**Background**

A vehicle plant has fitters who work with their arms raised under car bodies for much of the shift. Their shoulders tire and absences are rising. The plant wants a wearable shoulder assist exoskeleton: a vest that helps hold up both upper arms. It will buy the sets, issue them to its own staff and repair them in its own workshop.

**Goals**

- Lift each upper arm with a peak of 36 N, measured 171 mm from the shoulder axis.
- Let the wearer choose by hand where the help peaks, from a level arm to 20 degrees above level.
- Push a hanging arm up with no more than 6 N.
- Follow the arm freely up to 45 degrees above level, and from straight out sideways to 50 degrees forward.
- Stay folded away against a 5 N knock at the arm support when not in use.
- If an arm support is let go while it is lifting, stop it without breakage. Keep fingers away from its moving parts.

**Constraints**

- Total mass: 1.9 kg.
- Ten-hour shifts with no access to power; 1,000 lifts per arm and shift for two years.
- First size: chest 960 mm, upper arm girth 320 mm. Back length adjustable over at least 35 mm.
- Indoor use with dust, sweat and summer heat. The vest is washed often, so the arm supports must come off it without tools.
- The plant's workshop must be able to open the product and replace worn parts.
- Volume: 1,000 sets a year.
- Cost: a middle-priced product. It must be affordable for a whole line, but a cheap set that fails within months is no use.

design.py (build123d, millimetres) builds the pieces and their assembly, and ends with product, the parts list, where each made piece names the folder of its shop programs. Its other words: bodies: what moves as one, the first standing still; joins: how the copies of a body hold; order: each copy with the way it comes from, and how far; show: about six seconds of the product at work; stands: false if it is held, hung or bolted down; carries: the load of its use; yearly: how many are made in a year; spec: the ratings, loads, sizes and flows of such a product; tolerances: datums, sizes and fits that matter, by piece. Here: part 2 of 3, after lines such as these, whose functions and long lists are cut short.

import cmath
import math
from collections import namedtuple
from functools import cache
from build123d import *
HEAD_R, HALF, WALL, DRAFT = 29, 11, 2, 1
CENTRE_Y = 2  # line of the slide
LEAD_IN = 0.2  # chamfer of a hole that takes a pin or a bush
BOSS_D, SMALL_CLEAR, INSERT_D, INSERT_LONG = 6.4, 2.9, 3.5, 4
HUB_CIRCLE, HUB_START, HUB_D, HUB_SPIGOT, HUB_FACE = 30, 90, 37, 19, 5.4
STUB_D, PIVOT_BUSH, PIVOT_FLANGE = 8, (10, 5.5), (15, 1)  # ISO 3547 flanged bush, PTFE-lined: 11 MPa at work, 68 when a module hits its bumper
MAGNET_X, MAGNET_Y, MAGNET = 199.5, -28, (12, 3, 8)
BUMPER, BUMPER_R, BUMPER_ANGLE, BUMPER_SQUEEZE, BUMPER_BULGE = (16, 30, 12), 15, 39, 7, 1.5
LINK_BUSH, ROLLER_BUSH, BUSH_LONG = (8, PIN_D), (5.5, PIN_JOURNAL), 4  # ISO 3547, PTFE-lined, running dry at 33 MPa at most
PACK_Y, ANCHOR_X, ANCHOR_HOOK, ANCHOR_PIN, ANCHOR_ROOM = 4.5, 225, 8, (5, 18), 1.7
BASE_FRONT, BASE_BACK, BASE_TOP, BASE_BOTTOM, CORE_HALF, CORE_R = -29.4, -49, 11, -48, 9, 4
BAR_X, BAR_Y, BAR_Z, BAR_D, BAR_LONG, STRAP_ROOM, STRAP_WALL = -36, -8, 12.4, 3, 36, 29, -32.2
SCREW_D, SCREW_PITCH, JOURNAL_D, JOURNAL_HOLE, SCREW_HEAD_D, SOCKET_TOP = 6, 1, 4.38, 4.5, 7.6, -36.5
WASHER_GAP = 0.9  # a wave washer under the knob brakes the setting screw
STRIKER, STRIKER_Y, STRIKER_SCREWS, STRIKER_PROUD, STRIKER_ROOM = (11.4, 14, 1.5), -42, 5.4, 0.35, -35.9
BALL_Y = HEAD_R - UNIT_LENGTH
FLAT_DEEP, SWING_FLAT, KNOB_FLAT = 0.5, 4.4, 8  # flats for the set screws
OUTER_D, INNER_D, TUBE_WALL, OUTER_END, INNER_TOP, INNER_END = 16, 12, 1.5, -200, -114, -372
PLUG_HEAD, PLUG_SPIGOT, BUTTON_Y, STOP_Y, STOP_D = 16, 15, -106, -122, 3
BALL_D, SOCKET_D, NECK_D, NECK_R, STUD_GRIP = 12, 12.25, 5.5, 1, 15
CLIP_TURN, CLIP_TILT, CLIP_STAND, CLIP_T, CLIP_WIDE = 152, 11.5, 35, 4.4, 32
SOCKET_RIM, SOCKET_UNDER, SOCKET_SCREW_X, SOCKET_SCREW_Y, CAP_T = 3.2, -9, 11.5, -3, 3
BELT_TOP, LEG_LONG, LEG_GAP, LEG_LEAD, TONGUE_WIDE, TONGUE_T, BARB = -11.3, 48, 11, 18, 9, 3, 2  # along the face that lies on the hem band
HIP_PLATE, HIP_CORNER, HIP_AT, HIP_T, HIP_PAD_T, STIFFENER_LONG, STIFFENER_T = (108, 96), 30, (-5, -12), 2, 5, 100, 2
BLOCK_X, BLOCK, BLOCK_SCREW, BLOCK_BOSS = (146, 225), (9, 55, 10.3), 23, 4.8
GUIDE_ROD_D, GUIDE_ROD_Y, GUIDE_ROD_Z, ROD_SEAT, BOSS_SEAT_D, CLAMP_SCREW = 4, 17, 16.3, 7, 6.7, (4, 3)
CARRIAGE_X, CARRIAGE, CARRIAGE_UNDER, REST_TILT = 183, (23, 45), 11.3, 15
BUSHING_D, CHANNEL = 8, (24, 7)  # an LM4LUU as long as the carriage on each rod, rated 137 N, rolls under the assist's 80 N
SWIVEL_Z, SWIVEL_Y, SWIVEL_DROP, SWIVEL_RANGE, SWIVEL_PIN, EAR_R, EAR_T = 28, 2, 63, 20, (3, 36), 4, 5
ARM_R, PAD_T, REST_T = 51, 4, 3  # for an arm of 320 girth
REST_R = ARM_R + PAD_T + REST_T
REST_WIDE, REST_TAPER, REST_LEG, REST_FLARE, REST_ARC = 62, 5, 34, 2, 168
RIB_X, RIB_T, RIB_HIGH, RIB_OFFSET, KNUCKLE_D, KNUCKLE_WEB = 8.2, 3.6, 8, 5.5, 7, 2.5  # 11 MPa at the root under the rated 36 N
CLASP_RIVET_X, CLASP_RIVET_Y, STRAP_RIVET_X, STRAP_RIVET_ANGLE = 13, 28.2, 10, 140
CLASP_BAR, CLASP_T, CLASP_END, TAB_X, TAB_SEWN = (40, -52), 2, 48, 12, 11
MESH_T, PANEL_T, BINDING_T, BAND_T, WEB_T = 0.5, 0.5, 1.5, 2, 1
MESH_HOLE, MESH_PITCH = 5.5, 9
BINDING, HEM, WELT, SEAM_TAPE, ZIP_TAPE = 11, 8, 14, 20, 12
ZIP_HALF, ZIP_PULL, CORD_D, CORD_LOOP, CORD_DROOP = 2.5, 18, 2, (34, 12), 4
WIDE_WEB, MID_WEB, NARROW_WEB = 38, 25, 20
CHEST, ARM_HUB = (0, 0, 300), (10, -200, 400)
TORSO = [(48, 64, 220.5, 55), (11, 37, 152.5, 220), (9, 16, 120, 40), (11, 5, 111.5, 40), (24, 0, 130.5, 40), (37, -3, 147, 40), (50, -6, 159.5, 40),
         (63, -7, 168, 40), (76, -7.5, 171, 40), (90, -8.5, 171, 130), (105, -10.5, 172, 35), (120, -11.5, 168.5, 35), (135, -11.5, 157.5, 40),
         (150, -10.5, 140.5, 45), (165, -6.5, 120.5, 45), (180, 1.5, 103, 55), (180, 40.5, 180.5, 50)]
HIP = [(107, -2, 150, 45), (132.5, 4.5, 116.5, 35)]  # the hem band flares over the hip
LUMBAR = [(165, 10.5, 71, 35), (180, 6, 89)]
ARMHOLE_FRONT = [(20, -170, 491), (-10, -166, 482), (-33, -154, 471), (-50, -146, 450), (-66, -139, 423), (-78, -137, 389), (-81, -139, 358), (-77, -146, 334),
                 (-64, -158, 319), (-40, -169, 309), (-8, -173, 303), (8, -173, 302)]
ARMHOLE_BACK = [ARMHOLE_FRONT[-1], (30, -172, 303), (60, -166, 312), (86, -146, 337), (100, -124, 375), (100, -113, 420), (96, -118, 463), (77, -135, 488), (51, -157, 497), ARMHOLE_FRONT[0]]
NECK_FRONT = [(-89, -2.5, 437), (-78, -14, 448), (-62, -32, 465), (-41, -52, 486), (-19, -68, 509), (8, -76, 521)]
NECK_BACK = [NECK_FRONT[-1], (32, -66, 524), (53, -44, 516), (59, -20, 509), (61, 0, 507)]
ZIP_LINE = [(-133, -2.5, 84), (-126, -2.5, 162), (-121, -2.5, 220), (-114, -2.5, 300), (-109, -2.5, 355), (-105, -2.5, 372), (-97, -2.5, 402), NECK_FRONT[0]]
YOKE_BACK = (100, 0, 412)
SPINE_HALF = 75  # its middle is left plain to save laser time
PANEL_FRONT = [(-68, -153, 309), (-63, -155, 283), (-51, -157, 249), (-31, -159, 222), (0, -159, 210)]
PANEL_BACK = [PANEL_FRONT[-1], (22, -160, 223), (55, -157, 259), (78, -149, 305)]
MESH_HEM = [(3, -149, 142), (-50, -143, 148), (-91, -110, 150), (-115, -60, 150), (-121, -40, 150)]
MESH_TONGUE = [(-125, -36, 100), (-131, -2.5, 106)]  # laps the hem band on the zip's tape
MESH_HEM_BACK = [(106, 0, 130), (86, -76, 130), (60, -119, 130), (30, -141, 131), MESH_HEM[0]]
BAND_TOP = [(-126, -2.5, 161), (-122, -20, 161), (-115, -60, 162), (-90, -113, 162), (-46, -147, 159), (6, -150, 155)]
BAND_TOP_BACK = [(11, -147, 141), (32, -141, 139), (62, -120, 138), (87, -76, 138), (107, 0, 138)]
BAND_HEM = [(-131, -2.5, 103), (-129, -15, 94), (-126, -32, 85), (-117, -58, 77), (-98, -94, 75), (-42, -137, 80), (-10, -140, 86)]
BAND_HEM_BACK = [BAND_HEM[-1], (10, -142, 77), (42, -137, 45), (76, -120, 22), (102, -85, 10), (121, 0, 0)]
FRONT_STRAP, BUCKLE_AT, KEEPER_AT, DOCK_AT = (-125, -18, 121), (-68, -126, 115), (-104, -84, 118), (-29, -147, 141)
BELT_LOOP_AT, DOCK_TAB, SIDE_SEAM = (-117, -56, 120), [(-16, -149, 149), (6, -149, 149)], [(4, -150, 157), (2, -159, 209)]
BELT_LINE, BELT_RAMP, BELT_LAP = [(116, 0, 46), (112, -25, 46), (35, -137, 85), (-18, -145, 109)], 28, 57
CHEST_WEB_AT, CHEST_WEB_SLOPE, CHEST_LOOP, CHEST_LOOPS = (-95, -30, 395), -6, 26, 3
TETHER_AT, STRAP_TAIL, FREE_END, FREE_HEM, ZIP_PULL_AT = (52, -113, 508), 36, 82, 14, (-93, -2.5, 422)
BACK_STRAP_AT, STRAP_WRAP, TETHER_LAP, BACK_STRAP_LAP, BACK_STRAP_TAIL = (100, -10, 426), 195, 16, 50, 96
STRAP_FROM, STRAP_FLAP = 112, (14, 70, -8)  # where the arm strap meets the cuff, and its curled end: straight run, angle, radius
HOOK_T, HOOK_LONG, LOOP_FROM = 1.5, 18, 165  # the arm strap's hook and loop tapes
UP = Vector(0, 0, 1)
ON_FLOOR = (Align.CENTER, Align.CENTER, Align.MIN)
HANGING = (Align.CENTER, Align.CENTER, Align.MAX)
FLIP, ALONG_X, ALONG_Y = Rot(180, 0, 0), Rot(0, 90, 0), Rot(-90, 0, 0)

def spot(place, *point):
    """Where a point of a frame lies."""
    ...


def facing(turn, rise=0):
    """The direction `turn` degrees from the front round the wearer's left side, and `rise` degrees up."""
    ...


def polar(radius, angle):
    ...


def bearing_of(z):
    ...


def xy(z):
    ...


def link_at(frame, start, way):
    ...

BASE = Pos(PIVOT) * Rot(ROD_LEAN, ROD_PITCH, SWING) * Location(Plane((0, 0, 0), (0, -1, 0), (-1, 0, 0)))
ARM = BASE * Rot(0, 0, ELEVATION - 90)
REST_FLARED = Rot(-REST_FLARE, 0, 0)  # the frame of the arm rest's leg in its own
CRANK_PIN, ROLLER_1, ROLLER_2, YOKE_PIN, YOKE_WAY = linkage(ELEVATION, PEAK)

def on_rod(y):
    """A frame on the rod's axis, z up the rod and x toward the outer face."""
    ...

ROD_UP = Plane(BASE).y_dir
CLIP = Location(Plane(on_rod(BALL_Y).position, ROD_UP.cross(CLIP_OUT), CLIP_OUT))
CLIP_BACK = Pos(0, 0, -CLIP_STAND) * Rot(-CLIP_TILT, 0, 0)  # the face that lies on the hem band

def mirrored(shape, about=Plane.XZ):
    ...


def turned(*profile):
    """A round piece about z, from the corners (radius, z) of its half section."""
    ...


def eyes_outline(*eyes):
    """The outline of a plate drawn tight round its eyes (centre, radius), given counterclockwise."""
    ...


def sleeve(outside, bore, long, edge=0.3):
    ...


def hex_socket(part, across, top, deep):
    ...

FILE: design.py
def make_ball_stud():
    neck, shank, tube = NECK_D / 2, INNER_D / 2 - TUBE_WALL - 0.06, INNER_END - BALL_Y
    throat = math.sqrt((BALL_D / 2) ** 2 - neck**2)
    with BuildPart() as stud:
        with BuildSketch(Plane.XZ):
            with BuildLine():
                ThreePointArc((0, -BALL_D / 2), (BALL_D / 2, 0), (neck, throat))
                Polyline((neck, throat), (neck, tube - 5), (INNER_D / 2 - 0.1, tube - 1), (INNER_D / 2 - 0.1, tube), (shank, tube),
                         (shank, tube + STUD_GRIP - 0.4), (shank - 0.4, tube + STUD_GRIP), (0, tube + STUD_GRIP), (0, -BALL_D / 2))
            make_face()
            fillet(vertices().sort_by_distance((neck, throat))[0], NECK_R)
        revolve(axis=Axis.Z)
    return stud.part


def socket_outline(inset=0):
    with BuildSketch() as outline:
        with Locations((0, (SOCKET_RIM + SOCKET_UNDER) / 2)):
            RectangleRounded(CLIP_WIDE - 2 - 2 * inset, SOCKET_RIM - SOCKET_UNDER - 2 * inset, 3 - inset)
    return outline.sketch


def clip_hollow():
    """The room that the core leaves in the clip's arm."""
    outline = socket_outline(WALL)
    with BuildPart() as hollow:
        extrude(Plane.XY.offset(-2.5) * outline, -CLIP_STAND - 5, taper=-0.6)
        Sphere(BALL_D / 2 + WALL, mode=Mode.SUBTRACT)
        with Locations((0, SOCKET_SCREW_Y)), GridLocations(2 * SOCKET_SCREW_X, 0, 2, 1):
            Cone(2.9, 3, 9, align=HANGING, mode=Mode.SUBTRACT)
    return hollow.part


BELT_UNDER = BELT_TOP - WIDE_WEB - 0.8
TONGUE_UNDER = CLIP_T + WEB_T + STIFFENER_T + 0.1


def tongue_underside():
    """From its root past the barb and its lead-in to the tab by which a finger lifts it."""
    barb = CLIP_T + WEB_T + STIFFENER_T - BARB
    return [(BELT_TOP + 3, TONGUE_UNDER), (BELT_UNDER, TONGUE_UNDER), (BELT_UNDER + 0.1, barb), (BELT_UNDER - 1, barb), (BELT_UNDER - 9, TONGUE_UNDER + 3)]


def clip_window():
    """The gap between the legs, through which the core forms the tongue's underside."""
    under = tongue_underside()
    with BuildPart() as window:
        with BuildSketch(Plane.XY.offset(-CLIP_STAND - 5)):
            with Locations((0, SOCKET_UNDER)):
                Rectangle(LEG_GAP, 70, align=(Align.CENTER, Align.MAX))
        extrude(amount=30, taper=0.6)
        with BuildSketch(Plane(CLIP_BACK * Location(Plane.YZ))):
            Polygon(*under, (under[-1][0] - 8, -1), (under[0][0], -1), align=None)
        extrude(amount=CLIP_WIDE, both=True, mode=Mode.INTERSECT)
    return window.part


def make_waist_clip():
    """A belt clip: two legs go between belt and hip plate, the arm with half of the ball's socket rests on the stiffener's upper edge, and a sprung tongue catches under its lower one.
    Lifting the tongue lets the unit off the vest."""
    outline, hollow, window, back, under = socket_outline(), clip_hollow(), clip_window(), Plane(CLIP_BACK), tongue_underside()
    over = [(under[-1][0] + 0.8, under[-1][1] + TONGUE_T - 0.5), (BELT_UNDER - 1, TONGUE_UNDER + TONGUE_T), (under[0][0], TONGUE_UNDER + TONGUE_T)]
    with BuildPart() as clip:
        with BuildSketch(Plane.XY.offset(-10)):
            with Locations((0, 7)):
                RectangleRounded(CLIP_WIDE, 7 - BELT_TOP + LEG_LONG, 4, align=(Align.CENTER, Align.MAX))
        extrude(amount=-30, taper=-0.6)
        split(bisect_by=back.offset(CLIP_T), keep=Keep.BOTTOM)
        split(bisect_by=Plane(CLIP_BACK * Pos(0, BELT_UNDER - 3, CLIP_T) * Rot(LEG_LEAD, 0, 0)), keep=Keep.BOTTOM)  # lead-in
        extrude(outline, -CLIP_STAND - 5, taper=-0.6)
        split(bisect_by=back)
        add(window, mode=Mode.SUBTRACT)
        with BuildSketch(Plane(CLIP_BACK * Location(Plane.YZ))):
            Polygon(*over[::-1], *under[::-1], align=None)
        extrude(amount=TONGUE_WIDE / 2, both=True)
        add(hollow, mode=Mode.SUBTRACT)
        Sphere(SOCKET_D / 2, mode=Mode.SUBTRACT)
        with Locations((0, SOCKET_SCREW_Y)), GridLocations(2 * SOCKET_SCREW_X, 0, 2, 1):
            Cylinder(2.4 / 2, 8, align=HANGING, mode=Mode.SUBTRACT)
    return clip.part


def make_socket_cap():
    outline = socket_outline()
    with BuildPart() as cap:
        Sphere(BALL_D / 2 + 2.4)
        extrude(outline, BALL_D, taper=0.6, mode=Mode.INTERSECT)
        extrude(outline, CAP_T, taper=0.6)
        Sphere(SOCKET_D / 2, mode=Mode.SUBTRACT)
        with Locations((0, SOCKET_SCREW_Y)), GridLocations(2 * SOCKET_SCREW_X, 0, 2, 1):
            Hole(3.2 / 2)
    return cap.part


# ================================================================ arm rest
def make_end_block():
    """The guide rods lie in the blind holes of two blocks, each end under a set screw."""
    radius, deep = (GUIDE_ROD_D + 0.1) / 2, ROD_SEAT + 0.1
    seat = turned((0, 0), (radius, 0), (radius, -deep), (0, -deep - 0.6 * radius))
    with BuildPart() as block:
        with BuildSketch():
            RectangleRounded(BLOCK[0], BLOCK[1], 2)
        extrude(amount=BLOCK[2])
        chamfer(block.edges().group_by(Axis.Z)[-1], 0.4)
        with GridLocations(0, 2 * BLOCK_SCREW, 1, 2):
            Cylinder(BOSS_SEAT_D / 2, BLOCK_BOSS + 0.05, align=ON_FLOOR, mode=Mode.SUBTRACT)
            with Locations((0, 0, BLOCK[2])):
                CounterSinkHole(SMALL_CLEAR / 2, 2.8, BLOCK[2], 90)
        with Locations(*[Pos(BLOCK[0] / 2, s * GUIDE_ROD_Y, GUIDE_ROD_Z - HALF) * ALONG_X for s in (1, -1)]):
            add(seat, mode=Mode.SUBTRACT)
        with Locations((0, 0, BLOCK[2])), GridLocations(0, 2 * GUIDE_ROD_Y, 1, 2):
            Hole(CLAMP_SCREW[0] / 2, HALF + BLOCK[2] - GUIDE_ROD_Z)
    return block.part


KNUCKLE_LONG = SWIVEL_PIN[1] - 2 * EAR_T - 0.4
KNUCKLE_END = SWIVEL_Y + KNUCKLE_LONG / 2
LEG_DROP = KNUCKLE_END * math.tan(math.radians(REST_FLARE))
RIB_CORNER = complex(RIB_X + RIB_T / 2, SWIVEL_DROP - REST_R - RIB_HIGH - LEG_DROP)  # from the swivel's axis
CARRIAGE_TOP = round((RIB_CORNER * polar(1, -SWIVEL_RANGE)).imag - 0.05, 1)  # the ribs meet it at both ends of the swivel


BUSHING_SEAT = BUSHING_D + 0.03  # for retaining compound


def make_carriage():
    """Rolls on the guide rods on two ball bushings; the swivel's pin lies along y through the origin, in two ears"""
    under = CARRIAGE_UNDER - SWIVEL_Z
    with BuildPart() as carriage:
        with BuildSketch(Plane.XY.offset(under)):
            RectangleRounded(*CARRIAGE, 1)
        extrude(amount=CARRIAGE_TOP - under)
        with Locations((0, 0, under)):
            Box(CARRIAGE[0], *CHANNEL, align=ON_FLOOR, mode=Mode.SUBTRACT)
        with Locations((0, 0, CARRIAGE_TOP)), GridLocations(0, SWIVEL_PIN[1] - EAR_T, 1, 2):
            Box(2 * EAR_R, EAR_T, -CARRIAGE_TOP, align=ON_FLOOR)
            with Locations(Pos(0, 0, -CARRIAGE_TOP) * ALONG_Y):
                Cylinder(EAR_R, EAR_T)
        with Locations(Pos(0, -SWIVEL_PIN[1] / 2) * ALONG_Y * FLIP):
            CounterSinkHole((SWIVEL_PIN[0] - 0.02) / 2, SWIVEL_PIN[0] / 2 + LEAD_IN, SWIVEL_PIN[1], 90)
        with Locations(*[Pos(CARRIAGE[0] / 2, s * GUIDE_ROD_Y, GUIDE_ROD_Z - SWIVEL_Z) * ALONG_X for s in (1, -1)]):
            CounterSinkHole(BUSHING_SEAT / 2, BUSHING_D / 2 + 0.3, CARRIAGE[0], 90)
    return carriage.part


def rest_section(inside, outside):
    """A band round the arm's axis with a straight leg, in the yz plane; both ends flare from y for draft."""
    start = -90 - REST_FLARE
    leg = polar(REST_LEG, start + 90)
    with BuildSketch(Plane.YZ) as section:
        with BuildLine():
            for r in (inside, outside):
                ThreePointArc(*[xy(polar(r, start - k * REST_ARC / 2)) for k in range(3)])
            Polyline(xy(polar(inside, start)), xy(polar(inside, start) + leg), xy(polar(outside, start) + leg), xy(polar(outside, start)))
            Line(xy(polar(inside, start - REST_ARC)), xy(polar(outside, start - REST_ARC)))
        make_face()
    return section.sketch


CLASP_RIVETS = [Pos(s * CLASP_RIVET_X, CLASP_RIVET_Y, REST_T - REST_R) for s in (1, -1)]
STRAP_RIVETS = [Rot(-STRAP_RIVET_ANGLE, 0, 0) * Pos(s * STRAP_RIVET_X, 0, REST_T - REST_R) for s in (1, -1)]
KNUCKLE_FACE = Plane.XZ.offset(-KNUCKLE_END)


def rest_ribs():
    """Two ribs behind the cup, highest at the swivel and running out under the arm."""
    with BuildPart() as ribs:
        with BuildSketch(KNUCKLE_FACE):
            with GridLocations(2 * RIB_X, 0, 2, 1):
                Rectangle(RIB_T, 3 * REST_R)
        extrude(amount=2 * REST_R, taper=0.55)
        with BuildSketch(Plane.YZ.rotated((-REST_FLARE, 0, 0))):
            with Locations((0, -RIB_OFFSET)):
                Circle(REST_R + RIB_HIGH - RIB_OFFSET)
            Circle(REST_R - 1, mode=Mode.SUBTRACT)
            split(bisect_by=Plane.YZ, keep=Keep.BOTTOM)
            with Locations((0, -REST_R - RIB_HIGH)):
                Rectangle(REST_LEG, RIB_HIGH + 1, align=Align.MIN)
        extrude(amount=REST_WIDE, both=True, mode=Mode.INTERSECT)
    return ribs.part


def rest_knuckle():
    """The swivel's eye, with a web to the cup and one to each rib."""
    with BuildPart() as knuckle:
        with BuildSketch(KNUCKLE_FACE):
            with Locations((0, -SWIVEL_DROP)):
                Circle(KNUCKLE_D / 2)
                Rectangle(2 * RIB_X, KNUCKLE_WEB)
                Rectangle(REST_T, SWIVEL_DROP - REST_R + REST_T / 2, align=(Align.CENTER, Align.MIN))
        extrude(amount=KNUCKLE_LONG, taper=0.6)
    return knuckle.part


def rest_prong():
    """The part of the core that forms the knuckle's end; it leaves a shallow groove under the leg."""
    with BuildPart() as prong:
        with BuildSketch(KNUCKLE_FACE):
            with Locations((0, 0.2 - REST_R - LEG_DROP)):
                Rectangle(2 * RIB_X + RIB_T + 0.6, RIB_HIGH + 2, align=(Align.CENTER, Align.MAX))
        extrude(amount=-2 * REST_LEG, taper=-0.6)
    return prong.part


def rest_moulding():
    section, ribs, knuckle, prong = rest_section(REST_R - REST_T, REST_R), rest_ribs(), rest_knuckle(), rest_prong()
    with BuildPart() as rest:
        extrude(section, REST_WIDE, both=True)
        with BuildSketch():
            with Locations((0, -REST_R - 1)):
                Trapezoid(REST_WIDE, REST_R + REST_LEG + 5, 90 - REST_TAPER, align=(Align.CENTER, Align.MIN))
        extrude(amount=2 * REST_R, both=True, mode=Mode.INTERSECT)
        add([ribs, knuckle])
        add(prong, mode=Mode.SUBTRACT)
    return rest.part


def make_arm_rest():
    moulding = rest_moulding()
    with BuildPart() as rest:
        add(moulding)
        with Locations(*[REST_FLARED * place for place in CLASP_RIVETS + STRAP_RIVETS]):
            Cylinder(3.1 / 2, 3 * REST_T, mode=Mode.SUBTRACT)
        with Locations(Pos(0, SWIVEL_Y, -SWIVEL_DROP) * ALONG_Y):
            Cylinder((SWIVEL_PIN[0] + 0.1) / 2, KNUCKLE_LONG + 1, mode=Mode.SUBTRACT)
    return rest.part


# ================================================================ cloth
Roll = namedtuple("Roll", "at way width radius")
Cut = namedtuple("Cut", "drape pattern lift thick holes", defaults=[()])  # a flat pattern, `lift` above its drape; holes: (point, diameter)

class Drape:
    """How a flat cloth lies: flat facets, with a roll between each two. Zones count 0, 2, 4 for facets and 1, 3, 5 for rolls."""

    def __init__(self, start, hub=None):
        self.facets, self.rolls, self.turns, self.hub = [Location(start)], [], [], hub

    def curl(self, k, run):
        """The frame of the flat pattern, `run` mm into roll k."""
        at, way, _, radius = self.rolls[k]
        centre = at - UP * radius
        return self.facets[k] * Pos(centre) * Location((0, 0, 0), UP.cross(way), math.degrees(run / radius)) * Pos(-centre - way * run)

    def roll(self, at, angle, radius, way=(1, 0)):
        """Rolls the cloth from the flat point `at` on: away from its top face, or toward it with a negative radius."""
        self.rolls.append(Roll(Vector(at), Vector(way), math.radians(angle) * abs(radius), radius))
        self.facets.append(self.curl(len(self.rolls) - 1, self.rolls[-1].width))
        return self

    def onto(self, plane, radius):
        """Rolls the cloth onto the next plane."""
        plane = Plane(self.facets[-1].inverse() * Location(plane))
        normal, reach = plane.z_dir, plane.z_dir.dot(plane.origin)
        angle, way = math.acos(normal.Z), Vector(normal.X, normal.Y).normalized()
        return self.roll(way * ((reach - radius * (1 - normal.Z)) / math.sin(angle)), math.degrees(angle), radius, way * math.copysign(1, radius))

    def round_bar(self, bar, heading, angle=180):
        """Rolls a strap round a bar, whose frame has z along it."""
        local = Plane(self.facets[-1].inverse() * bar)
        way = local.z_dir.cross(UP).normalized()
        ahead = spot(self.facets[-1].inverse(), bar.position + heading) - local.origin
        self.turns.append(len(self.rolls))
        return self.roll((local.origin.X, local.origin.Y), angle, -local.origin.Z, way * math.copysign(1, way.dot(ahead)))

    def laid_back(self):
        """After a turn of STRAP_WRAP, brings the strap's end down on the strap, where it is sewn."""
        turn, slant = self.rolls[-1], math.radians(STRAP_WRAP - 180)
        gap = abs(turn.radius) * (1 + math.cos(slant)) - 2 * WEB_T * (turn.radius < 0) - 5 * (1 - math.cos(slant)) - 0.04
        return self.roll(turn.at + turn.way * (turn.width + gap / math.sin(slant)), STRAP_WRAP - 180, -math.copysign(5, turn.radius), turn.way)

    @cache
    def bounds(self, zone, extra=0):
        """The half planes (point, inward direction) that shut a zone in."""
        k, near = zone // 2, self.rolls[max((zone - 1) // 2, 0):zone // 2 + 1]
        if zone % 2:
            at, way, width, _ = self.rolls[k]
            sides = [(at - way * extra, way), (at + way * (width + extra), -way)]
        else:
            sides = [(r.at + r.way * r.width, r.way) for r in self.rolls[:k][-1:]] + [(r.at, -r.way) for r in self.rolls[k:k + 1]]
        for at, way, width, _ in [self.rolls[j] for j in self.turns if zone > 2 * j + 2]:
            sides.append((at + way * width, way))
        for at, way, _, _ in [self.rolls[j] for j in self.turns if zone < 2 * j]:
            sides.append((at, -way))
        if self.hub:
            sides.append((spot(self.facets[k].inverse(), self.hub), sum((r.way.cross(UP) for r in near), Vector()).normalized()))
        return sides

    def zones(self):
        return range(2 * len(self.rolls) + 1)

    def within(self, zone, point):
        return min(((point - at).dot(way) for at, way in self.bounds(zone)), default=0)

    def frame(self, point, zone=None):
        """The frame of the flat pattern at one of its points."""
        zone = max(self.zones(), key=lambda z: self.within(z, point)) if zone is None else zone
        k = zone // 2
        return self.curl(k, (point - self.rolls[k].at).dot(self.rolls[k].way)) if zone % 2 else self.facets[k]

    def flat(self, point, late=False):
        """The point of the flat pattern that lies nearest to a point in space; round a hub, `late` takes the second pass over the shoulder."""
        found, zones = [], self.zones()
        for zone in (zones[5:] if late else zones[:-5]) if self.hub else zones:
            p = spot(self.facets[zone // 2].inverse(), point)
            if zone % 2:
                at, way, _, radius = self.rolls[zone // 2]
                run, high = (p - at).dot(way), p.Z + radius
                p += way * (radius * math.atan2(run / radius, high / radius) - run) + UP * (math.copysign(math.hypot(run, high), radius) - high)
            found.append((abs(p.Z) - 5 * min(self.within(zone, Vector(p.X, p.Y)), 0), Vector(p.X, p.Y)))
        return min(found, key=lambda f: f[0])[1]

    def area(self, zone, extra=0):
        """A zone of the flat pattern as a face."""
        corners = [Vector(x, y) * 2000 for x, y in ((-1, -1), (1, -1), (1, 1), (-1, 1))]
        for at, way in self.bounds(zone, extra):
            edges, corners = list(zip(corners, corners[1:] + corners[:1])), []
            for a, b in edges:
                da, db = (a - at).dot(way), (b - at).dot(way)
                corners += [a] * (da > 0) + ([a + (b - a) * (da / (da - db))] if da * db < 0 else [])
        return Face(Wire.make_polygon(corners))


def patches(pattern, area):
    return (common.faces() if (common := pattern & area) else [])


def rolled(cut, zone):
    """The part of a cloth that lies in one roll: a ring sector, trimmed square to its face along the pattern's outline."""
    drape, pattern, lift, thick, _ = cut
    at, way, width, radius = drape.rolls[zone // 2]
    along, solids = UP.cross(way), []
    for patch in patches(pattern, drape.area(zone, 0.2)):
        ends = [(e @ t - at).dot(along) for e in patch.edges() for t in (0, 0.25, 0.5, 0.75, 1)]
        a, b, low, high = at + along * (min(ends) - 3), at + along * (max(ends) + 3), UP * lift, UP * (lift + thick)
        section = Face(Wire.make_polygon([a + low, b + low, b + high, a + high]))
        sector = drape.facets[zone // 2] * Solid.revolve(section, math.degrees(width / abs(radius)), Axis(at - UP * radius, along * radius))
        walls = []
        for edge in patch.edges():
            points = [edge @ (i / 16) for i in range(17)]
            rims = [Edge.make_spline([spot(drape.frame(p, zone), p + h) for p in points], parameters=list(range(17))) for h in (low - UP * 0.3, high + UP * 0.3)]
            walls.append(Face.make_surface_from_curves(*rims))
        for solid in sector.split(Shell(walls), Keep.ALL):
            if not any((v.center() - spot(drape.facets[zone // 2], end)).length < 0.01 for v in solid.vertices() for end in (a + low, b + low)):
                solids.append(solid)
    return solids


def draped(cut):
    drape, pattern, lift, thick, holes = cut
    solids = []
    for zone in drape.zones():
        solids += rolled(cut, zone) if zone % 2 else [drape.facets[zone // 2] * Pos(0, 0, lift) * Solid.extrude(f, UP * thick) for f in patches(pattern, drape.area(zone))]
    cloth = solids[0].fuse(*solids[1:], tol=0.005) if solids[1:] else solids[0]
    punches = [drape.frame(p) * Pos(p + UP * (lift - 1)) * Solid.make_cylinder(d / 2, thick + 2) for p, d in holes]
    return cloth.cut(*punches) if holes else cloth


def cloth(cut):
    solid = draped(cut)
    with BuildPart() as part:
        add(solid)
    return part.part


def pattern(*runs):
    """A flat pattern from runs of points: a curve through each run, and straight lines between the runs."""
    runs = [[Vector(p) for p in run] for run in runs]
    with BuildSketch() as sketch:
        with BuildLine():
            for run, following in zip(runs, runs[1:] + runs[:1]):
                if len(run) > 1:
                    Spline(*run) if len(run) > 2 else Line(*run)
                if (run[-1] - following[0]).length > 1e-6:
                    Line(run[-1], following[0])
        make_face()
    face = sketch.face()
    return face if face.normal_at().Z > 0 else -face


def corners(*points):
    return pattern(*[[p] for p in points])


def rim(points, inset, start=0, end=1):
    """Points `inset` to the left of the curve through `points`, between two fractions of its length."""
    curve = Edge.make_spline(points)
    count = max(round(curve.length * (end - start) / 15), 3)
    return [curve @ t + UP.cross(curve % t) * inset for t in (start + (end - start) * k / count for k in range(count + 1))]


def mesh_holes(field):
    """The holes of the mesh that lie inside a polygon."""
    sides, holes, row = list(zip(field, field[1:] + field[:1])), [], MESH_PITCH * math.sqrt(3) / 2
    for i in range(round(min(p.X for p in field) / row), round(max(p.X for p in field) / row)):
        x = i * row
        crossings = sorted(a.Y + (b.Y - a.Y) * (x - a.X) / (b.X - a.X) for a, b in sides if (a.X < x) != (b.X < x))
        for low, high in zip(crossings[::2], crossings[1::2]):
            holes += [(Vector(x, (j + i % 2 / 2) * MESH_PITCH), MESH_HOLE) for j in range(math.ceil(low / MESH_PITCH - i % 2 / 2), math.floor(high / MESH_PITCH - i % 2 / 2) + 1)]
    return holes


def facet(turn, rise, distance, *_):
    return Plane(Vector(CHEST) + facing(turn, rise) * distance, z_dir=facing(turn, rise))


def lay(planes, radii, hub=None):
    drape = Drape(planes[0], hub)
    for plane, radius in zip(planes[1:], radii):
        drape.onto(plane, radius)
    return drape


AROUND_ARM = TORSO + TORSO[:2]
BODY = lay([facet(*row) for row in AROUND_ARM], [row[3] for row in AROUND_ARM], Vector(ARM_HUB))
WAIST_FRONT = TORSO[3:10]
ON_BAND = MESH_T + BAND_T
WAIST = lay([facet(*row) for row in WAIST_FRONT + HIP] + [Plane(CLIP * CLIP_BACK).offset(-ON_BAND)] + [facet(*row) for row in LUMBAR],
            [row[3] for row in WAIST_FRONT[:-1]] + [55] + [row[3] for row in HIP] + [40, LUMBAR[0][3]])


def on_body(points, late=False):
    return [BODY.flat(Vector(p), late) for p in points]


def on_waist(points):
    return [WAIST.flat(Vector(p)) for p in points]


def on_seam(drape, point, y=0, late=False):
    """The point of the pattern near a point in space that comes to lie at this y."""
    for _ in range(4):
        flat = drape.flat(Vector(point.X, y, point.Z), late)
        point = spot(drape.frame(flat), flat)
    return flat


def zip_edge(start=0, y=-ZIP_HALF):
    line = Edge.make_spline([Vector(p) for p in ZIP_LINE[start:]])
    return [on_seam(BODY, line @ (k / 24), y) for k in range(25)]


def from_zip(points):
    """An edge of the hem band that begins at the zip."""
    return [on_seam(WAIST, Vector(points[0]), -ZIP_HALF)] + on_waist(points[1:])


def neck_edge():
    return zip_edge()[-1:] + on_body(NECK_FRONT[1:])


def seat_on(drape, point, lift, heading, late=False):
    """A frame on the cloth near a point in space, x toward `heading`."""
    flat = drape.flat(Vector(point), late)
    normal = Plane(drape.frame(flat)).z_dir
    return Location(Plane(spot(drape.frame(flat), flat + UP * lift), Vector(heading) - normal * normal.dot(Vector(heading)), normal))


# ---------------------------------------------------------------- vest
def cut_front_mesh():
    armhole, neck, front, hem = on_body(ARMHOLE_FRONT), neck_edge(), zip_edge(1), on_body(MESH_HEM)
    tongue = on_body(MESH_TONGUE[:1]) + [on_seam(BODY, Vector(MESH_TONGUE[1]), -ZIP_HALF)]
    clear = BINDING + 1.5
    field = (rim(armhole[2:9], -clear) + rim(on_body(PANEL_FRONT), -2, 0.1) + on_body([(-2, -151, 163), (-46, -147, 163), (-90, -113, 166), (-114, -60, 166)])
             + rim(front, -WELT - 2, 0.02, 0.97) + rim(neck[:5], -clear, 0.1, 0.93))
    return Cut(BODY, pattern(armhole, hem, tongue, front, neck), 0, MESH_T, mesh_holes(field))


def cut_back_mesh():
    armhole, neck, hem = on_body(ARMHOLE_BACK, True), on_body(NECK_BACK[::-1], True), on_body(MESH_HEM_BACK[::-1])
    field = (rim(armhole[3:6], -BINDING - 1.5, 0.1) + on_body([(100, -SPINE_HALF, 408), (86, -SPINE_HALF, 143), (60, -120, 143), (31, -142, 143), (13, -148, 145), (13, -157, 208)])
             + rim(on_body(PANEL_BACK), -2, 0.12))
    return Cut(BODY, pattern(armhole, neck[::-1], hem[::-1]), 0, MESH_T, mesh_holes(field))


def cut_shoulder_yoke():
    armhole = rim(on_body(ARMHOLE_BACK[5:] + ARMHOLE_FRONT[1:3], True), -BINDING - 0.6, 0.02, 0.97)
    neck = rim(on_body(NECK_FRONT[3:] + NECK_BACK[1:], True), -BINDING - 0.6, 0.17)
    spine = [on_seam(BODY, p, late=True) for p in (spot(BODY.frame(neck[-1]), neck[-1]), Vector(YOKE_BACK))]
    return Cut(BODY, pattern(armhole, neck[:-1] + spine[:1], spine[1:]), MESH_T, PANEL_T)


def cut_underarm_panel():
    top = rim(on_body(ARMHOLE_FRONT[7:] + ARMHOLE_BACK[1:4]), -BINDING - 0.6, 0.1, 0.87)
    return Cut(BODY, pattern(top, on_body(PANEL_BACK[:-1])[::-1], on_body(PANEL_FRONT[1:])[::-1]), MESH_T, PANEL_T)


def cut_armhole_binding():
    edge = on_body(ARMHOLE_FRONT) + on_body(ARMHOLE_BACK[1:], True)
    inner = rim(edge, -BINDING)
    inner[-1] = BODY.flat(spot(BODY.frame(inner[0]), inner[0]), True)
    return Cut(BODY, pattern(edge, inner[::-1]), MESH_T, BINDING_T)


def cut_front_binding():
    """The welt beside the zip from the hem band up, and the neck's binding up to the shoulder."""
    front, neck = zip_edge(1), neck_edge()
    return Cut(BODY, pattern(front, neck, rim(neck, -BINDING, 0.04)[::-1], rim(front, -WELT, 0, 0.98)[::-1]), MESH_T, BINDING_T)


def cut_collar_binding():
    neck = on_body(NECK_BACK, True)
    inner = rim(neck, -BINDING)
    inner[-1] = on_seam(BODY, spot(BODY.frame(inner[-1]), inner[-1]), late=True)
    return Cut(BODY, pattern(neck, inner[::-1]), MESH_T, BINDING_T)


def cut_hem_band():
    """Sewn to the zip, so that band and zip close the belt in front."""
    return Cut(WAIST, pattern(from_zip(BAND_TOP), on_waist(BAND_TOP_BACK), on_waist(BAND_HEM_BACK[::-1]), from_zip(BAND_HEM)[::-1]), MESH_T, BAND_T)


def cut_hem_binding():
    """Down the zip and round the hem."""
    top, front, back = from_zip(BAND_TOP)[0], from_zip(BAND_HEM), on_waist(BAND_HEM_BACK)
    aside = UP.cross(front[0] - top).normalized() * WELT
    return Cut(WAIST, pattern(front, back, rim(back, HEM, 0.02, 0.995)[::-1], rim(front, HEM, 0.065, 0.98)[::-1], [top + aside], [top]), ON_BAND, PANEL_T)


def tape(drape, start, end, wide, lift, thick=PANEL_T):
    """A straight tape between two points of a flat pattern."""
    half = UP.cross(end - start).normalized() * (wide / 2)
    return Cut(drape, corners(start + half, start - half, end - half, end + half), lift, thick)


def cut_side_tape():
    """Laps the side seam below the underarm panel."""
    return tape(BODY, *on_body(SIDE_SEAM), WELT, MESH_T)


def cut_spine_tape():
    """Laps the back's halves from inside"""
    drape = lay([facet(*row) for row in TORSO[-2:]], [TORSO[-2][3]])
    return tape(drape, drape.flat(Vector(106, 0, 170)), drape.flat(Vector(NECK_BACK[-1])), SEAM_TAPE, -PANEL_T)


def cut_band_tape():
    """Laps the hem band's halves from inside"""
    drape = Drape(facet(*LUMBAR[-1]))
    return tape(drape, drape.flat(Vector(BAND_HEM_BACK[-1]) + UP * 2), drape.flat(Vector(112, 0, 80)), SEAM_TAPE, 0)


BACKWARD = (1, -1, 0)
BUCKLE = seat_on(WAIST, BUCKLE_AT, ON_BAND, BACKWARD)
BUCKLE_BARS, BUCKLE_BAR_D, BUCKLE_PINCH = (2, 13), 2.5, 0.15  # where the front strap turns, and where the belt is sewn on
STRAP_GAP = BUCKLE_BAR_D + WEB_T  # from the band to the underside of the strap's free end


def cut_front_strap():
    """Sewn down at the zip; it turns round the ladder buckle's bar and comes back as the free end, which is hemmed."""
    planes, radii = [facet(*row).offset(ON_BAND) for row in WAIST_FRONT[:4]], [row[3] + ON_BAND for row in WAIST_FRONT[:3]]
    high, start = STRAP_GAP + WEB_T, lay(planes, radii).flat(Vector(FRONT_STRAP))
    drape = lay(planes, radii).round_bar(BUCKLE * Pos(BUCKLE_BARS[0], 0, high / 2) * ALONG_Y, Vector(BACKWARD))
    for plane, radius in zip(planes[2:0:-1], radii[::-1]):
        drape.onto(plane.offset(high).reverse(), -radius - high)
    turn = drape.rolls[3]
    half, middle = UP.cross(turn.way) * (WIDE_WEB / 2), turn.at + turn.way * (turn.width / 2)
    drape.roll(middle + turn.way * FREE_END, STRAP_WRAP, WEB_T, turn.way).laid_back()
    end = middle + turn.way * (FREE_END + drape.rolls[-2].width + FREE_HEM)
    return Cut(drape, corners(start + half, start - half, middle - half, end - half, end + half, middle + half), 0, WEB_T)


def belt_drape():
    """From the spine up a ramp and over the waist clip's legs, then on the hem band to the ladder buckle."""
    ramp = Plane(CLIP * CLIP_BACK * Pos(CLIP_WIDE / 2 + 2, 0, CLIP_T) * Rot(0, BELT_RAMP, 0))
    rows = [LUMBAR[1], LUMBAR[0], *HIP[::-1], *WAIST_FRONT[:4:-1], WAIST_FRONT[3]]
    planes = [facet(*row).offset(ON_BAND) for row in rows]
    return lay(planes[:2] + [ramp, Plane(CLIP * CLIP_BACK).offset(CLIP_T)] + planes[2:], [LUMBAR[0][3] + ON_BAND, -6, 4, 12] + [r + ON_BAND for r in (HIP[0][3], 55, WAIST_FRONT[5][3])] + [20])


def belt_edges(drape):
    run = BELT_TOP - WIDE_WEB / 2
    line = BELT_LINE[:2] + [spot(CLIP * CLIP_BACK, x, run, CLIP_T) for x in (16, 0, -16)] + BELT_LINE[2:] + [spot(BUCKLE, x) for x in (BUCKLE_BARS[1] + 8, BUCKLE_BARS[1])]
    edges = [rim([drape.flat(Vector(p)) for p in line], s * WIDE_WEB / 2) for s in (1, -1)]
    return [[on_seam(drape, spot(drape.frame(edge[0]), edge[0]))] + edge[1:] for edge in edges]


def cut_belt():
    """Sewn to the hem band but over the waist clip; its front end turns round the ladder buckle's rear bar and is sewn back on itself."""
    edges, drape = belt_edges(belt_drape()), belt_drape()
    drape.round_bar(BUCKLE * Pos(BUCKLE_BARS[1], 0, (STRAP_GAP + WEB_T) / 2) * ALONG_Y, -Vector(BACKWARD))
    turn, over = drape.rolls[-1], ON_BAND + 2 * WEB_T + 0.04
    for row, radius in zip(WAIST_FRONT[5:], (6, WAIST_FRONT[5][3] + over)):
        drape.onto(facet(*row).offset(over).reverse(), -radius)
    laps = [min(edge, key=lambda p: abs((turn.at - p).dot(turn.way) - BELT_LAP)) for edge in edges]
    lower, upper = [p + turn.way * ((turn.at - p).dot(turn.way) + turn.width + BELT_LAP) for p in laps]
    past = [edge[-1] + turn.way * (turn.width + 8) for edge in edges]
    return Cut(drape, pattern(edges[0], past[:1], [lower, upper], past[1:], edges[1][::-1]), 0, WEB_T)


def cut_belt_stiffener():
    """Arches over the waist clip's legs on the belt's outer face"""
    drape, belt = belt_drape(), cut_belt().pattern
    middle = drape.flat(spot(CLIP * CLIP_BACK, HIP_AT[0], BELT_TOP - WIDE_WEB / 2, CLIP_T))
    with BuildSketch() as outline:
        add(belt)
        with Locations(middle):
            Rectangle(3 * WIDE_WEB, STIFFENER_LONG, mode=Mode.INTERSECT)
        fillet(outline.vertices(), 5)
    return Cut(drape, outline.face(), WEB_T, STIFFENER_T)


def hip_outline():
    middle = WAIST.flat(spot(CLIP * CLIP_BACK, *HIP_AT))
    with BuildSketch() as outline:
        with Locations(middle):
            RectangleRounded(*HIP_PLATE, HIP_CORNER)
    return outline.face()


def cut_hip_plate():
    """Inside the hem band behind the waist clip, formed hot to the hip"""
    return Cut(WAIST, hip_outline(), MESH_T - HIP_T, HIP_T)


def cut_hip_pad():
    """Between the hip plate and the wearer"""
    return Cut(WAIST, hip_outline(), MESH_T - HIP_T - HIP_PAD_T, HIP_PAD_T)


def cut_belt_splice():
    """Laps the belt's halves at the spine"""
    turn, rise, distance, radius = LUMBAR[0]
    drape = lay([facet(*row).offset(ON_BAND) for row in (LUMBAR[0], LUMBAR[1], (360 - turn, rise, distance))], [radius + ON_BAND] * 2)
    x, _, z = BELT_LINE[0]
    return tape(drape, *[drape.flat(Vector(x, s * WIDE_WEB, z)) for s in (-1, 1)], WIDE_WEB, WEB_T, WEB_T)


def straight(drape, long, wide, thick=WEB_T, holes=()):
    return Cut(drape, corners((0, -wide / 2), (long, -wide / 2), (long, wide / 2), (0, wide / 2)), 0, thick, holes)


def folds(start, *steps):
    """A strap from its steps (straight run, angle, radius); gives the drape and the length used."""
    drape, run = Drape(start), 0
    for flat, angle, radius in steps:
        drape.roll((run + flat, 0), angle, radius)
        run += flat + drape.rolls[-1].width
    return drape, run


KEEPER = seat_on(WAIST, KEEPER_AT, ON_BAND, (0, 0, 1))


def cut_keeper():
    """An elastic loop that holds the strap's free end down."""
    high, span = STRAP_GAP + WEB_T, WIDE_WEB + 4
    drape, run = folds(Plane((-span / 2, 0, 0), (0, 0, 1), (-1, 0, 0)), (high - 1.5, 90, 1.5), (span - 3, 90, 1.5))
    return straight(drape, run + high - 1.5, MID_WEB)


BELT_LOOP = seat_on(WAIST, BELT_LOOP_AT, ON_BAND, (0, 0, 1))


def cut_belt_loop():
    """Lies over the front strap, under its free end."""
    span, rise = WIDE_WEB + 3, [(2, 30, -2), (1, 30, 2)]
    drape, run = folds(Plane.XY.shift_origin((-span / 2 - 4.9, 0)), *rise, (span, 30, 2), (1, 30, -2))
    return straight(drape, run + 2, 15)


def cut_dock_tab():
    return tape(WAIST, *on_waist(DOCK_TAB), 10, ON_BAND, WEB_T)


def cut_dock_loop():
    """Hangs from the dock and holds the belt up."""
    top = WAIST.flat(Vector(DOCK_AT))
    down = (WAIST.flat(Vector(DOCK_AT) - UP * 40) - top).normalized()
    half = UP.cross(down) * (NARROW_WEB / 2)
    return Cut(WAIST, corners(*[top + down * d + half * s for d, s in ((9, 1), (9, -1), (50, -1), (50, 1))]), ON_BAND + 2 * WEB_T, WEB_T)


DOCK = seat_on(WAIST, DOCK_AT, ON_BAND, BACKWARD)
CHEST_WEB = seat_on(BODY, CHEST_WEB_AT, MESH_T, (0, -1, 0)) * Rot(0, 0, CHEST_WEB_SLOPE)


def cut_chest_webbing():
    """Three loops between bar tacks."""
    drape, run = folds(Plane.XY, *[(3, 45, -2), (1.5, 90, 13.4), (1.5, 45, -2)] * CHEST_LOOPS)
    return straight(drape, run + 3, NARROW_WEB)


def cut_chest_patch():
    return straight(Drape(Plane.XY), CHEST_LOOP * CHEST_LOOPS, NARROW_WEB)


def bar_frame(side):
    return BASE * Pos(BAR_X, BAR_Y, side * BAR_Z) * ALONG_Y


BAR_WRAP = BAR_D / 2 + WEB_T
SLIDER_BAR = 20  # from the middle of its sewing flange
SLIDERS = [seat_on(BODY, point, MESH_T + PANEL_T, bar_frame(side).position - Vector(point), True) for point, side in ((TETHER_AT, 1), (BACK_STRAP_AT, -1))]


def strap_end(turn, run, aside=0):
    return [turn.at + turn.way * run + UP.cross(turn.way) * (aside + s * MID_WEB / 2) for s in (1, -1)]


def hanger(slider, side, fold, radius, tail, lap):
    """From its free end a shoulder strap turns round the slider's bar, twists in a fold that passes the point `fold` of the slider's frame, and ends in a sewn loop round one of the base's bars.
    It is woven webbing that doesn't stretch; the loop is bar-tacked, and the free end is let out through the slider's ladder lock for work in front of the body."""
    bar, high, seat = bar_frame(side), STRAP_GAP + WEB_T, Plane(slider)
    reach = bar.position - spot(slider, *fold)
    reach -= ROD_UP * ROD_UP.dot(reach)
    leg = Plane(bar.position, reach, ROD_UP.cross(reach) * -side).offset(BAR_WRAP - WEB_T)
    drape = lay([leg.offset(high).reverse(), seat.offset(high).reverse()], [-radius - high])
    drape.round_bar(slider * Pos(SLIDER_BAR, 0, high / 2) * ALONG_Y, -seat.x_dir).onto(leg, radius).round_bar(bar, leg.x_dir, STRAP_WRAP).laid_back()
    lock, turn = [drape.rolls[k] for k in drape.turns]
    slant = (lock.at - turn.at).dot(UP.cross(turn.way)) / (turn.at - lock.at).dot(turn.way) / 2
    edges = list(zip(strap_end(lock, -tail), strap_end(lock, lock.width + 9), strap_end(turn, -3), strap_end(turn, turn.width + 3),
                     strap_end(turn, turn.width + lap, slant * lap)))
    return Cut(drape, corners(*edges[0], *edges[1][::-1]), 0, WEB_T)


def cut_tether():
    """Over the shoulder to the base's inner bar."""
    return hanger(SLIDERS[0], 1, (SLIDER_BAR + 9, -MID_WEB / 2 - 3), 2, STRAP_TAIL, TETHER_LAP)


def cut_back_strap():
    """From the spine to the base's outer bar; it sets the shoulder width"""
    return hanger(SLIDERS[1], -1, (SLIDER_BAR + 17, 0), -10, BACK_STRAP_TAIL, BACK_STRAP_LAP)


# ---------------------------------------------------------------- arm rest's soft pieces, in its frame: x along the arm, -z toward the module
def cut_arm_pad():
    inner = REST_R - REST_T
    drape, run = folds(Plane((0, 16, -inner), (0, -1, 0), (0, 0, 1)), (16, REST_ARC, -inner))
    with BuildSketch() as sketch:
        RectangleRounded(run + 3, REST_WIDE + 2, 8, align=(Align.MIN, Align.CENTER))
    return Cut(drape, sketch.face(), 0, PAD_T)


def arm_strap_drape():
    """The arm strap runs from its curled end over its rivets and round the front of the arm, turns round the clasp's bar and is laid back."""
    bar, (flap, run) = complex(*CLASP_BAR), folds(Plane.XY, STRAP_FLAP)
    reach = math.sqrt(abs(bar) ** 2 - (REST_R + BAR_WRAP) ** 2)
    leave = 270 - bearing_of(bar) - math.degrees(math.atan2(reach, REST_R + BAR_WRAP))
    first = Rot(-STRAP_FROM, 0, 0) * Location(Plane((0, 0, -REST_R), (0, -1, 0), (0, 0, -1))) * Pos(-2 - run, 0) * flap.facets[-1].inverse()
    return folds(first, STRAP_FLAP, (2, leave - STRAP_FROM, REST_R), (reach, 180, -BAR_WRAP), (reach, 18, -REST_R - 2 * BAR_WRAP))


def on_arm_strap(drape, angle, aside=0):
    """The point of its pattern that lies at this angle round the cuff."""
    return drape.rolls[1].at + Vector(math.radians(angle - STRAP_FROM) * REST_R, aside)


def cut_arm_strap():
    drape, run = arm_strap_drape()
    return straight(drape, run + 2, WIDE_WEB, holes=[(on_arm_strap(drape, STRAP_RIVET_ANGLE, s * STRAP_RIVET_X), 3.2) for s in (1, -1)])


def cut_loop_tape():
    """On the arm strap's outer face, all the way to the clasp"""
    drape, _ = arm_strap_drape()
    return tape(drape, on_arm_strap(drape, LOOP_FROM), drape.rolls[2].at - Vector(4, 0), WIDE_WEB, WEB_T, HOOK_T)


def cut_hook_tape():
    """Under the arm strap's tail; it closes on the loop tape"""
    drape, run = arm_strap_drape()
    return tape(drape, drape.rolls[3].at - Vector(HOOK_LONG, 0), Vector(run + 2, 0), WIDE_WEB, WEB_T, HOOK_T)


def cut_pull_tab():
    drape, run = folds(Plane((0, CLASP_END - TAB_SEWN, REST_T - REST_R - WEB_T), (0, 1, 0), (0, 0, 1)), (TAB_SEWN + 18, 20, 30))
    return straight(drape, run + 12, 15)


@cache
def make_front_mesh_left():
    return cloth(cut_front_mesh())


def make_front_mesh_right():
    return mirrored(make_front_mesh_left())


@cache
def make_back_mesh_left():
    return cloth(cut_back_mesh())


def make_back_mesh_right():
    return mirrored(make_back_mesh_left())


@cache
def make_shoulder_yoke_left():
    return cloth(cut_shoulder_yoke())


def make_shoulder_yoke_right():
    return mirrored(make_shoulder_yoke_left())


@cache
def make_underarm_panel_left():
    return cloth(cut_underarm_panel())


def make_underarm_panel_right():
    return mirrored(make_underarm_panel_left())


@cache
def make_armhole_binding_left():
    return cloth(cut_armhole_binding())


def make_armhole_binding_right():
    return mirrored(make_armhole_binding_left())


@cache
def make_front_binding_left():
    return cloth(cut_front_binding())


def make_front_binding_right():
    return mirrored(make_front_binding_left())


@cache
def make_collar_binding_left():
    return cloth(cut_collar_binding())


def make_collar_binding_right():
    return mirrored(make_collar_binding_left())


@cache
def make_hem_band_left():
    return cloth(cut_hem_band())


def make_hem_band_right():
    return mirrored(make_hem_band_left())


@cache
def make_hem_binding_left():
    return cloth(cut_hem_binding())


def make_hem_binding_right():
    return mirrored(make_hem_binding_left())


@cache
def make_front_strap_left():
    return cloth(cut_front_strap())


def make_front_strap_right():
    return mirrored(make_front_strap_left())


@cache
def make_belt_left():
    return cloth(cut_belt())


def make_belt_right():
    return mirrored(make_belt_left())


@cache
def make_dock_loop_left():
    return cloth(cut_dock_loop())


def make_dock_loop_right():
    return mirrored(make_dock_loop_left())


@cache
def make_tether_left():
    return cloth(cut_tether())


def make_tether_right():
    return mirrored(make_tether_left())


@cache
def make_back_strap_left():
    return cloth(cut_back_strap())


def make_back_strap_right():
    return mirrored(make_back_strap_left())


@cache
def make_side_tape_left():
    return cloth(cut_side_tape())


def make_side_tape_right():
    return mirrored(make_side_tape_left())


@cache
def make_dock_tab_left():
    return cloth(cut_dock_tab())


def make_dock_tab_right():
    return mirrored(make_dock_tab_left())


@cache
def make_hip_plate_left():
    return cloth(cut_hip_plate())


def make_hip_plate_right():
    return mirrored(make_hip_plate_left())


@cache
def make_hip_pad_left():
    return cloth(cut_hip_pad())


def make_hip_pad_right():
    return mirrored(make_hip_pad_left())


@cache
def make_belt_stiffener_left():
    return cloth(cut_belt_stiffener())


def make_belt_stiffener_right():
    return mirrored(make_belt_stiffener_left())


def make_spine_tape():
    return cloth(cut_spine_tape())


def make_band_tape():
    return cloth(cut_band_tape())


def make_belt_splice():
    return cloth(cut_belt_splice())


def make_belt_loop():
    return cloth(cut_belt_loop())


def make_loop_tape():
    return cloth(cut_loop_tape())


def make_hook_tape():
    return cloth(cut_hook_tape())


def make_keeper():
    return cloth(cut_keeper())


def make_chest_webbing():
    return cloth(cut_chest_webbing())


def make_chest_patch():
    return cloth(cut_chest_patch())


def make_arm_pad():
    return cloth(cut_arm_pad())


def make_arm_strap():
    return cloth(cut_arm_strap())


def make_pull_tab():
    return cloth(cut_pull_tab())


# ================================================================ bought parts
def countersunk(d, long):
    """ISO 10642."""
    head, key = 1.12 * d, {2: 1.3, 2.5: 1.5, 3: 2}[d]
    return hex_socket(turned((0, -long), (0.4 * d, -long), (d / 2, 0.1 * d - long), (d / 2, d / 2 - head), (head, 0), (0, 0)), key, 0, 0.4 * d)


def set_screw(d, long):
    """ISO 4026."""
    return hex_socket(turned((0, -long), (0.38 * d, -long), (d / 2, 0.12 * d - long), (d / 2, 0), (0, 0)), d / 2, 0, 0.39 * long)


def tapping_screw():
    return turned((0, -9.5), (0.3, -9.5), (1.45, -7.2), (1.45, 0), (2.75, 0), (2.75, 1.4), (1.8, 2.4), (0, 2.4))


def dowel(d, long):
    """ISO 8734; the grooves of an ISO 8740 pin aren't drawn"""
    return sleeve(d, 0, long, 0.1 * d)


def rivet(d, grip):
    head = [(0.87 * d, 0), (0.72 * d, 0.3 * d), (0.4 * d, 0.53 * d), (0, 0.6 * d)]
    return turned(*[(r, -grip - z) for r, z in head[::-1]], (d / 2, -grip), (d / 2, 0), *head)


def heat_set_insert():
    return turned((1.25, 0), (1.25, -INSERT_LONG), (INSERT_D / 2, -INSERT_LONG), (INSERT_D / 2, 0))


def buffer_pad():
    with BuildPart() as pad:
        Box(*BUMPER, align=(Align.MIN, Align.MIN, Align.CENTER))
    return pad.part

def lined_bush(outside, bore):
    """ISO 3547, as pressed in."""
    return sleeve(outside + 0.03, bore + 0.03, BUSH_LONG, 0.25)


def wave_washer():
    """Drawn flat."""
    return sleeve(10, 5.3, 0.5, 0)


def flanged_bush():
    """ISO 3547, as pressed in; z = 0 is its thrust face."""
    bore, outside, long, flange, thick = (STUB_D + 0.04) / 2, (PIVOT_BUSH[0] + 0.03) / 2, PIVOT_BUSH[1], PIVOT_FLANGE[0] / 2, PIVOT_FLANGE[1]
    return turned((bore + 0.5, 0), (flange, 0), (flange, thick), (outside, thick), (outside, long - 0.3), (outside - 0.3, long), (bore, long), (bore, 0.5))


def ball_bushing():
    """Its balls and seals aren't drawn"""
    return sleeve(BUSHING_D, GUIDE_ROD_D + 0.04, CARRIAGE[0])


def block_magnet():
    with BuildPart() as magnet:
        Box(*MAGNET)
    return magnet.part


def locking_jaw(web):
    with BuildPart() as jaw:
        with BuildSketch(Plane.XZ):
            with Locations((1, 0.4)):
                Rectangle(3.6, STRAP_GAP + WEB_T + 0.1, align=Align.MIN)
            with Locations((0, (STRAP_GAP + WEB_T) / 2)):
                Circle(BUCKLE_BAR_D / 2 + WEB_T - BUCKLE_PINCH, mode=Mode.SUBTRACT)
        extrude(amount=web / 2 + 1.7, both=True)
    return jaw.part


def ladder_lock():
    """For 38 mm webbing: x toward the belt, the lifting nose toward the zip."""
    half, over, jaw = WIDE_WEB / 2 + 0.7, STRAP_GAP + WEB_T + 0.1, locking_jaw(WIDE_WEB)
    with BuildPart() as buckle:
        with BuildSketch() as outline:
            with BuildLine():
                Polyline((-8, half + 3), (22, half + 3), (22, -half - 3), (-8, -half - 3))
                Spline((-8, -half - 3), (-17, -14), (-24, 0), (-17, 14), (-8, half + 3))
            make_face()
        extrude(amount=over + 2.2)
        chamfer(buckle.edges().group_by(Axis.Z)[-1], 0.8)
        with BuildSketch(Plane.XY.offset(over + 2.2)):  # the nose is dished inside a rim
            add(outline.sketch)
            offset(amount=-2)
            split(bisect_by=Plane.YZ, keep=Keep.BOTTOM)
        extrude(amount=-0.8, mode=Mode.SUBTRACT)
        Box(60, 2 * half, over, align=ON_FLOOR, mode=Mode.SUBTRACT)
        with Locations((7, 0)):
            Box(22, 2 * half, 20, mode=Mode.SUBTRACT)
        with Locations(*[Pos(x, 0, (STRAP_GAP + WEB_T) / 2) * ALONG_Y for x in BUCKLE_BARS]):
            Cylinder(BUCKLE_BAR_D / 2, 2 * half + 2)
        with Locations((sum(BUCKLE_BARS) / 2, 0, over - 0.6)):
            Box(3, 2 * half + 2, 2, align=ON_FLOOR)
        with Locations((BUCKLE_BARS[0], 0)):
            add(jaw)
    return buckle.part


def split_bar_dock():
    """Clips on the hem band's top edge; its split bar takes 20 mm webbing."""
    under = 3 * WEB_T
    with BuildPart() as dock:
        with BuildSketch(Plane.XY.offset(under)):
            RectangleRounded(32, 33, 3)
            with Locations((0, -10)):
                SlotOverall(NARROW_WEB + 2, 3.5, mode=Mode.SUBTRACT)
            with Locations((0, -4)):
                SlotOverall(12, 3, 90, mode=Mode.SUBTRACT)
            with Locations((0, 16.5)):
                RectangleRounded(20, 4, 1, mode=Mode.SUBTRACT)
        extrude(amount=2.2)
        with Locations((0, 7.5)):
            Box(24, 11, under + 3.2, align=ON_FLOOR)
        with Locations((0, 7, under + 3.2)):  # a hollow between the clip's two cross ribs
            Box(24, 5, 0.7, align=HANGING, mode=Mode.SUBTRACT)
    return dock.part


def magnetic_clasp():
    """For 38 mm webbing, in the arm rest's frame; its two halves are drawn shut as one piece"""
    half, under, start = WIDE_WEB / 2 + 0.7, -REST_R - CLASP_T, CLASP_RIVET_Y - 5.5
    with BuildPart() as clasp:
        with BuildSketch(Plane.XY.offset(under)):
            with Locations((0, start)):
                RectangleRounded(2 * half + 6, CLASP_END - start, 3, align=(Align.CENTER, Align.MIN))
            with Locations((0, CLASP_RIVET_Y)), GridLocations(2 * CLASP_RIVET_X, 0, 2, 1):
                Circle(3.1 / 2, mode=Mode.SUBTRACT)
        extrude(amount=CLASP_T)
        with Locations((0, CLASP_BAR[0], -REST_R)), GridLocations(2 * half + 3, 0, 2, 1):
            Box(3, 9, CLASP_BAR[1] + REST_R + 3, align=ON_FLOOR)
        with Locations(Pos(0, *CLASP_BAR) * ALONG_X):
            Cylinder(BAR_D / 2, 2 * half + 2)
        with Locations((0, CLASP_END - TAB_SEWN / 2, -REST_R)):
            Box(2 * half, TAB_SEWN, REST_T - WEB_T, align=ON_FLOOR)
    return clasp.part


def release_buckle():
    """For 25 mm webbing: a sewing flange, a side release and a ladder lock; its two halves are drawn shut as one piece"""
    half, over, nose, jaw = MID_WEB / 2 + 0.7, STRAP_GAP + WEB_T + 0.1, SLIDER_BAR + 7, locking_jaw(MID_WEB)
    with BuildPart() as buckle:
        with BuildSketch():
            with Locations((nose, 0)):
                RectangleRounded(nose - 3, 2 * half + 5, 2.5, align=(Align.MAX, Align.CENTER))
        extrude(amount=over + 1.6)
        chamfer(buckle.edges().group_by(Axis.Z)[-1], 0.8)
        with Locations((SLIDER_BAR - 3.5, 0)):
            Box(20, 2 * half, over, align=(Align.MIN, Align.CENTER, Align.MIN), mode=Mode.SUBTRACT)
            Box(7, 2 * half, 20, align=(Align.MIN, Align.CENTER, Align.MIN), mode=Mode.SUBTRACT)
        with Locations(Pos(SLIDER_BAR, 0, (STRAP_GAP + WEB_T) / 2) * ALONG_Y):
            Cylinder(BUCKLE_BAR_D / 2, 2 * half + 2)
        with Locations(Pos(SLIDER_BAR, 0) * Rot(0, 0, 180)):
            add(jaw)
        with Locations((10, 0)), GridLocations(0, 2 * half + 11, 1, 2):  # finger dents of the release
            Cylinder(5, 20, mode=Mode.SUBTRACT)
        Box(8, 2 * half, 1.2, align=ON_FLOOR)
    return buckle.part


def coil_zip():
    """The chain between the welts with its tapes, slider, pull and loop, drawn shut as one piece"""
    edge = zip_edge(0, -1)[:-1]
    side = draped(Cut(BODY, pattern(edge, rim(edge, -ZIP_TAPE - 1.5)[::-1]), -PANEL_T, PANEL_T))
    long, wide = CORD_LOOP
    outside, inside = [eyes_outline((0j, CORD_D + 0.6 - inset), (long - wide / 2 + 0j, wide / 2 - inset)) for inset in (0, CORD_D)]
    under, over = [[(v.X, v.Z) for v in (spot(BODY.frame(p), p + UP * lift) for p in zip_edge())] for lift in (-0.3, MESH_T + BINDING_T - 0.4)]
    with BuildPart() as part:
        with BuildSketch(Plane.XZ):
            with BuildLine():
                Spline(*under)
                Spline(*over)
                Line(under[0], over[0])
                Line(under[-1], over[-1])
            make_face()
        extrude(amount=ZIP_HALF, both=True)
        add([side, side.mirror(Plane.XZ)])
        with BuildSketch(Plane(ZIP_SLIDER)):
            Trapezoid(11, 14, 82, rotation=-90)
            fillet(vertices(), 1.5)
        extrude(amount=1.6)
        with Locations(ZIP_SLIDER):
            Box(11, 3, 7.5)
        with BuildSketch(Plane(ZIP_SLIDER).offset(2)):
            with Locations((ZIP_PULL / 2 + 1, 0)):
                SlotOverall(ZIP_PULL + 6, 7)
            with Locations((ZIP_PULL, 0)):
                Circle(1.8, mode=Mode.SUBTRACT)
        extrude(amount=1.3)
        with BuildSketch(Plane(ZIP_SLIDER * Pos(ZIP_PULL + 2, 0, 2.6) * Rot(0, CORD_DROOP, 0))):
            add(outside)
            add(inside, mode=Mode.SUBTRACT)
        extrude(amount=CORD_D / 2, both=True)
    return part.part


# ================================================================ where the left side's pieces go
def faces(place, z):
    """A place at z on the inner face, and its twin turned over on the outer face."""
    return [place * Pos(0, 0, z), place * FLIP * Pos(0, 0, z)]


def at(point, z=0):
    return ARM * Pos(*xy(point), z)


def spring_place(start, end):
    return link_at(ARM, start, end - start) * ALONG_X


HUB = ARM * Rot(0, 0, HUB_START)
ANCHOR = ARM * Pos(ANCHOR_X, PACK_Y)
SECOND = link_at(ARM, ROLLER_1, ROLLER_2 - ROLLER_1)
BLOCKS = [ARM * Pos(x, CENTRE_Y, HALF) * Rot(0, 0, 180 * k) for k, x in enumerate(BLOCK_X)]
BLOCK_TOP = HALF + BLOCK[2]
STRIKER_AT = BASE * Location(Plane((BASE_FRONT + STRIKER_PROUD, STRIKER_Y, 0), (0, 1, 0), (1, 0, 0)))
KNOB = on_rod(BASE_TOP + WASHER_GAP) * Rot(0, 0, -90)
BUTTON = on_rod(BUTTON_Y) * ALONG_X
GRUB_FLAT = JOURNAL_D / 2 - FLAT_DEEP
ZIP_TOP = Plane(seat_on(BODY, ZIP_PULL_AT, MESH_T + BINDING_T + 1.2, (0, 0, -1)))
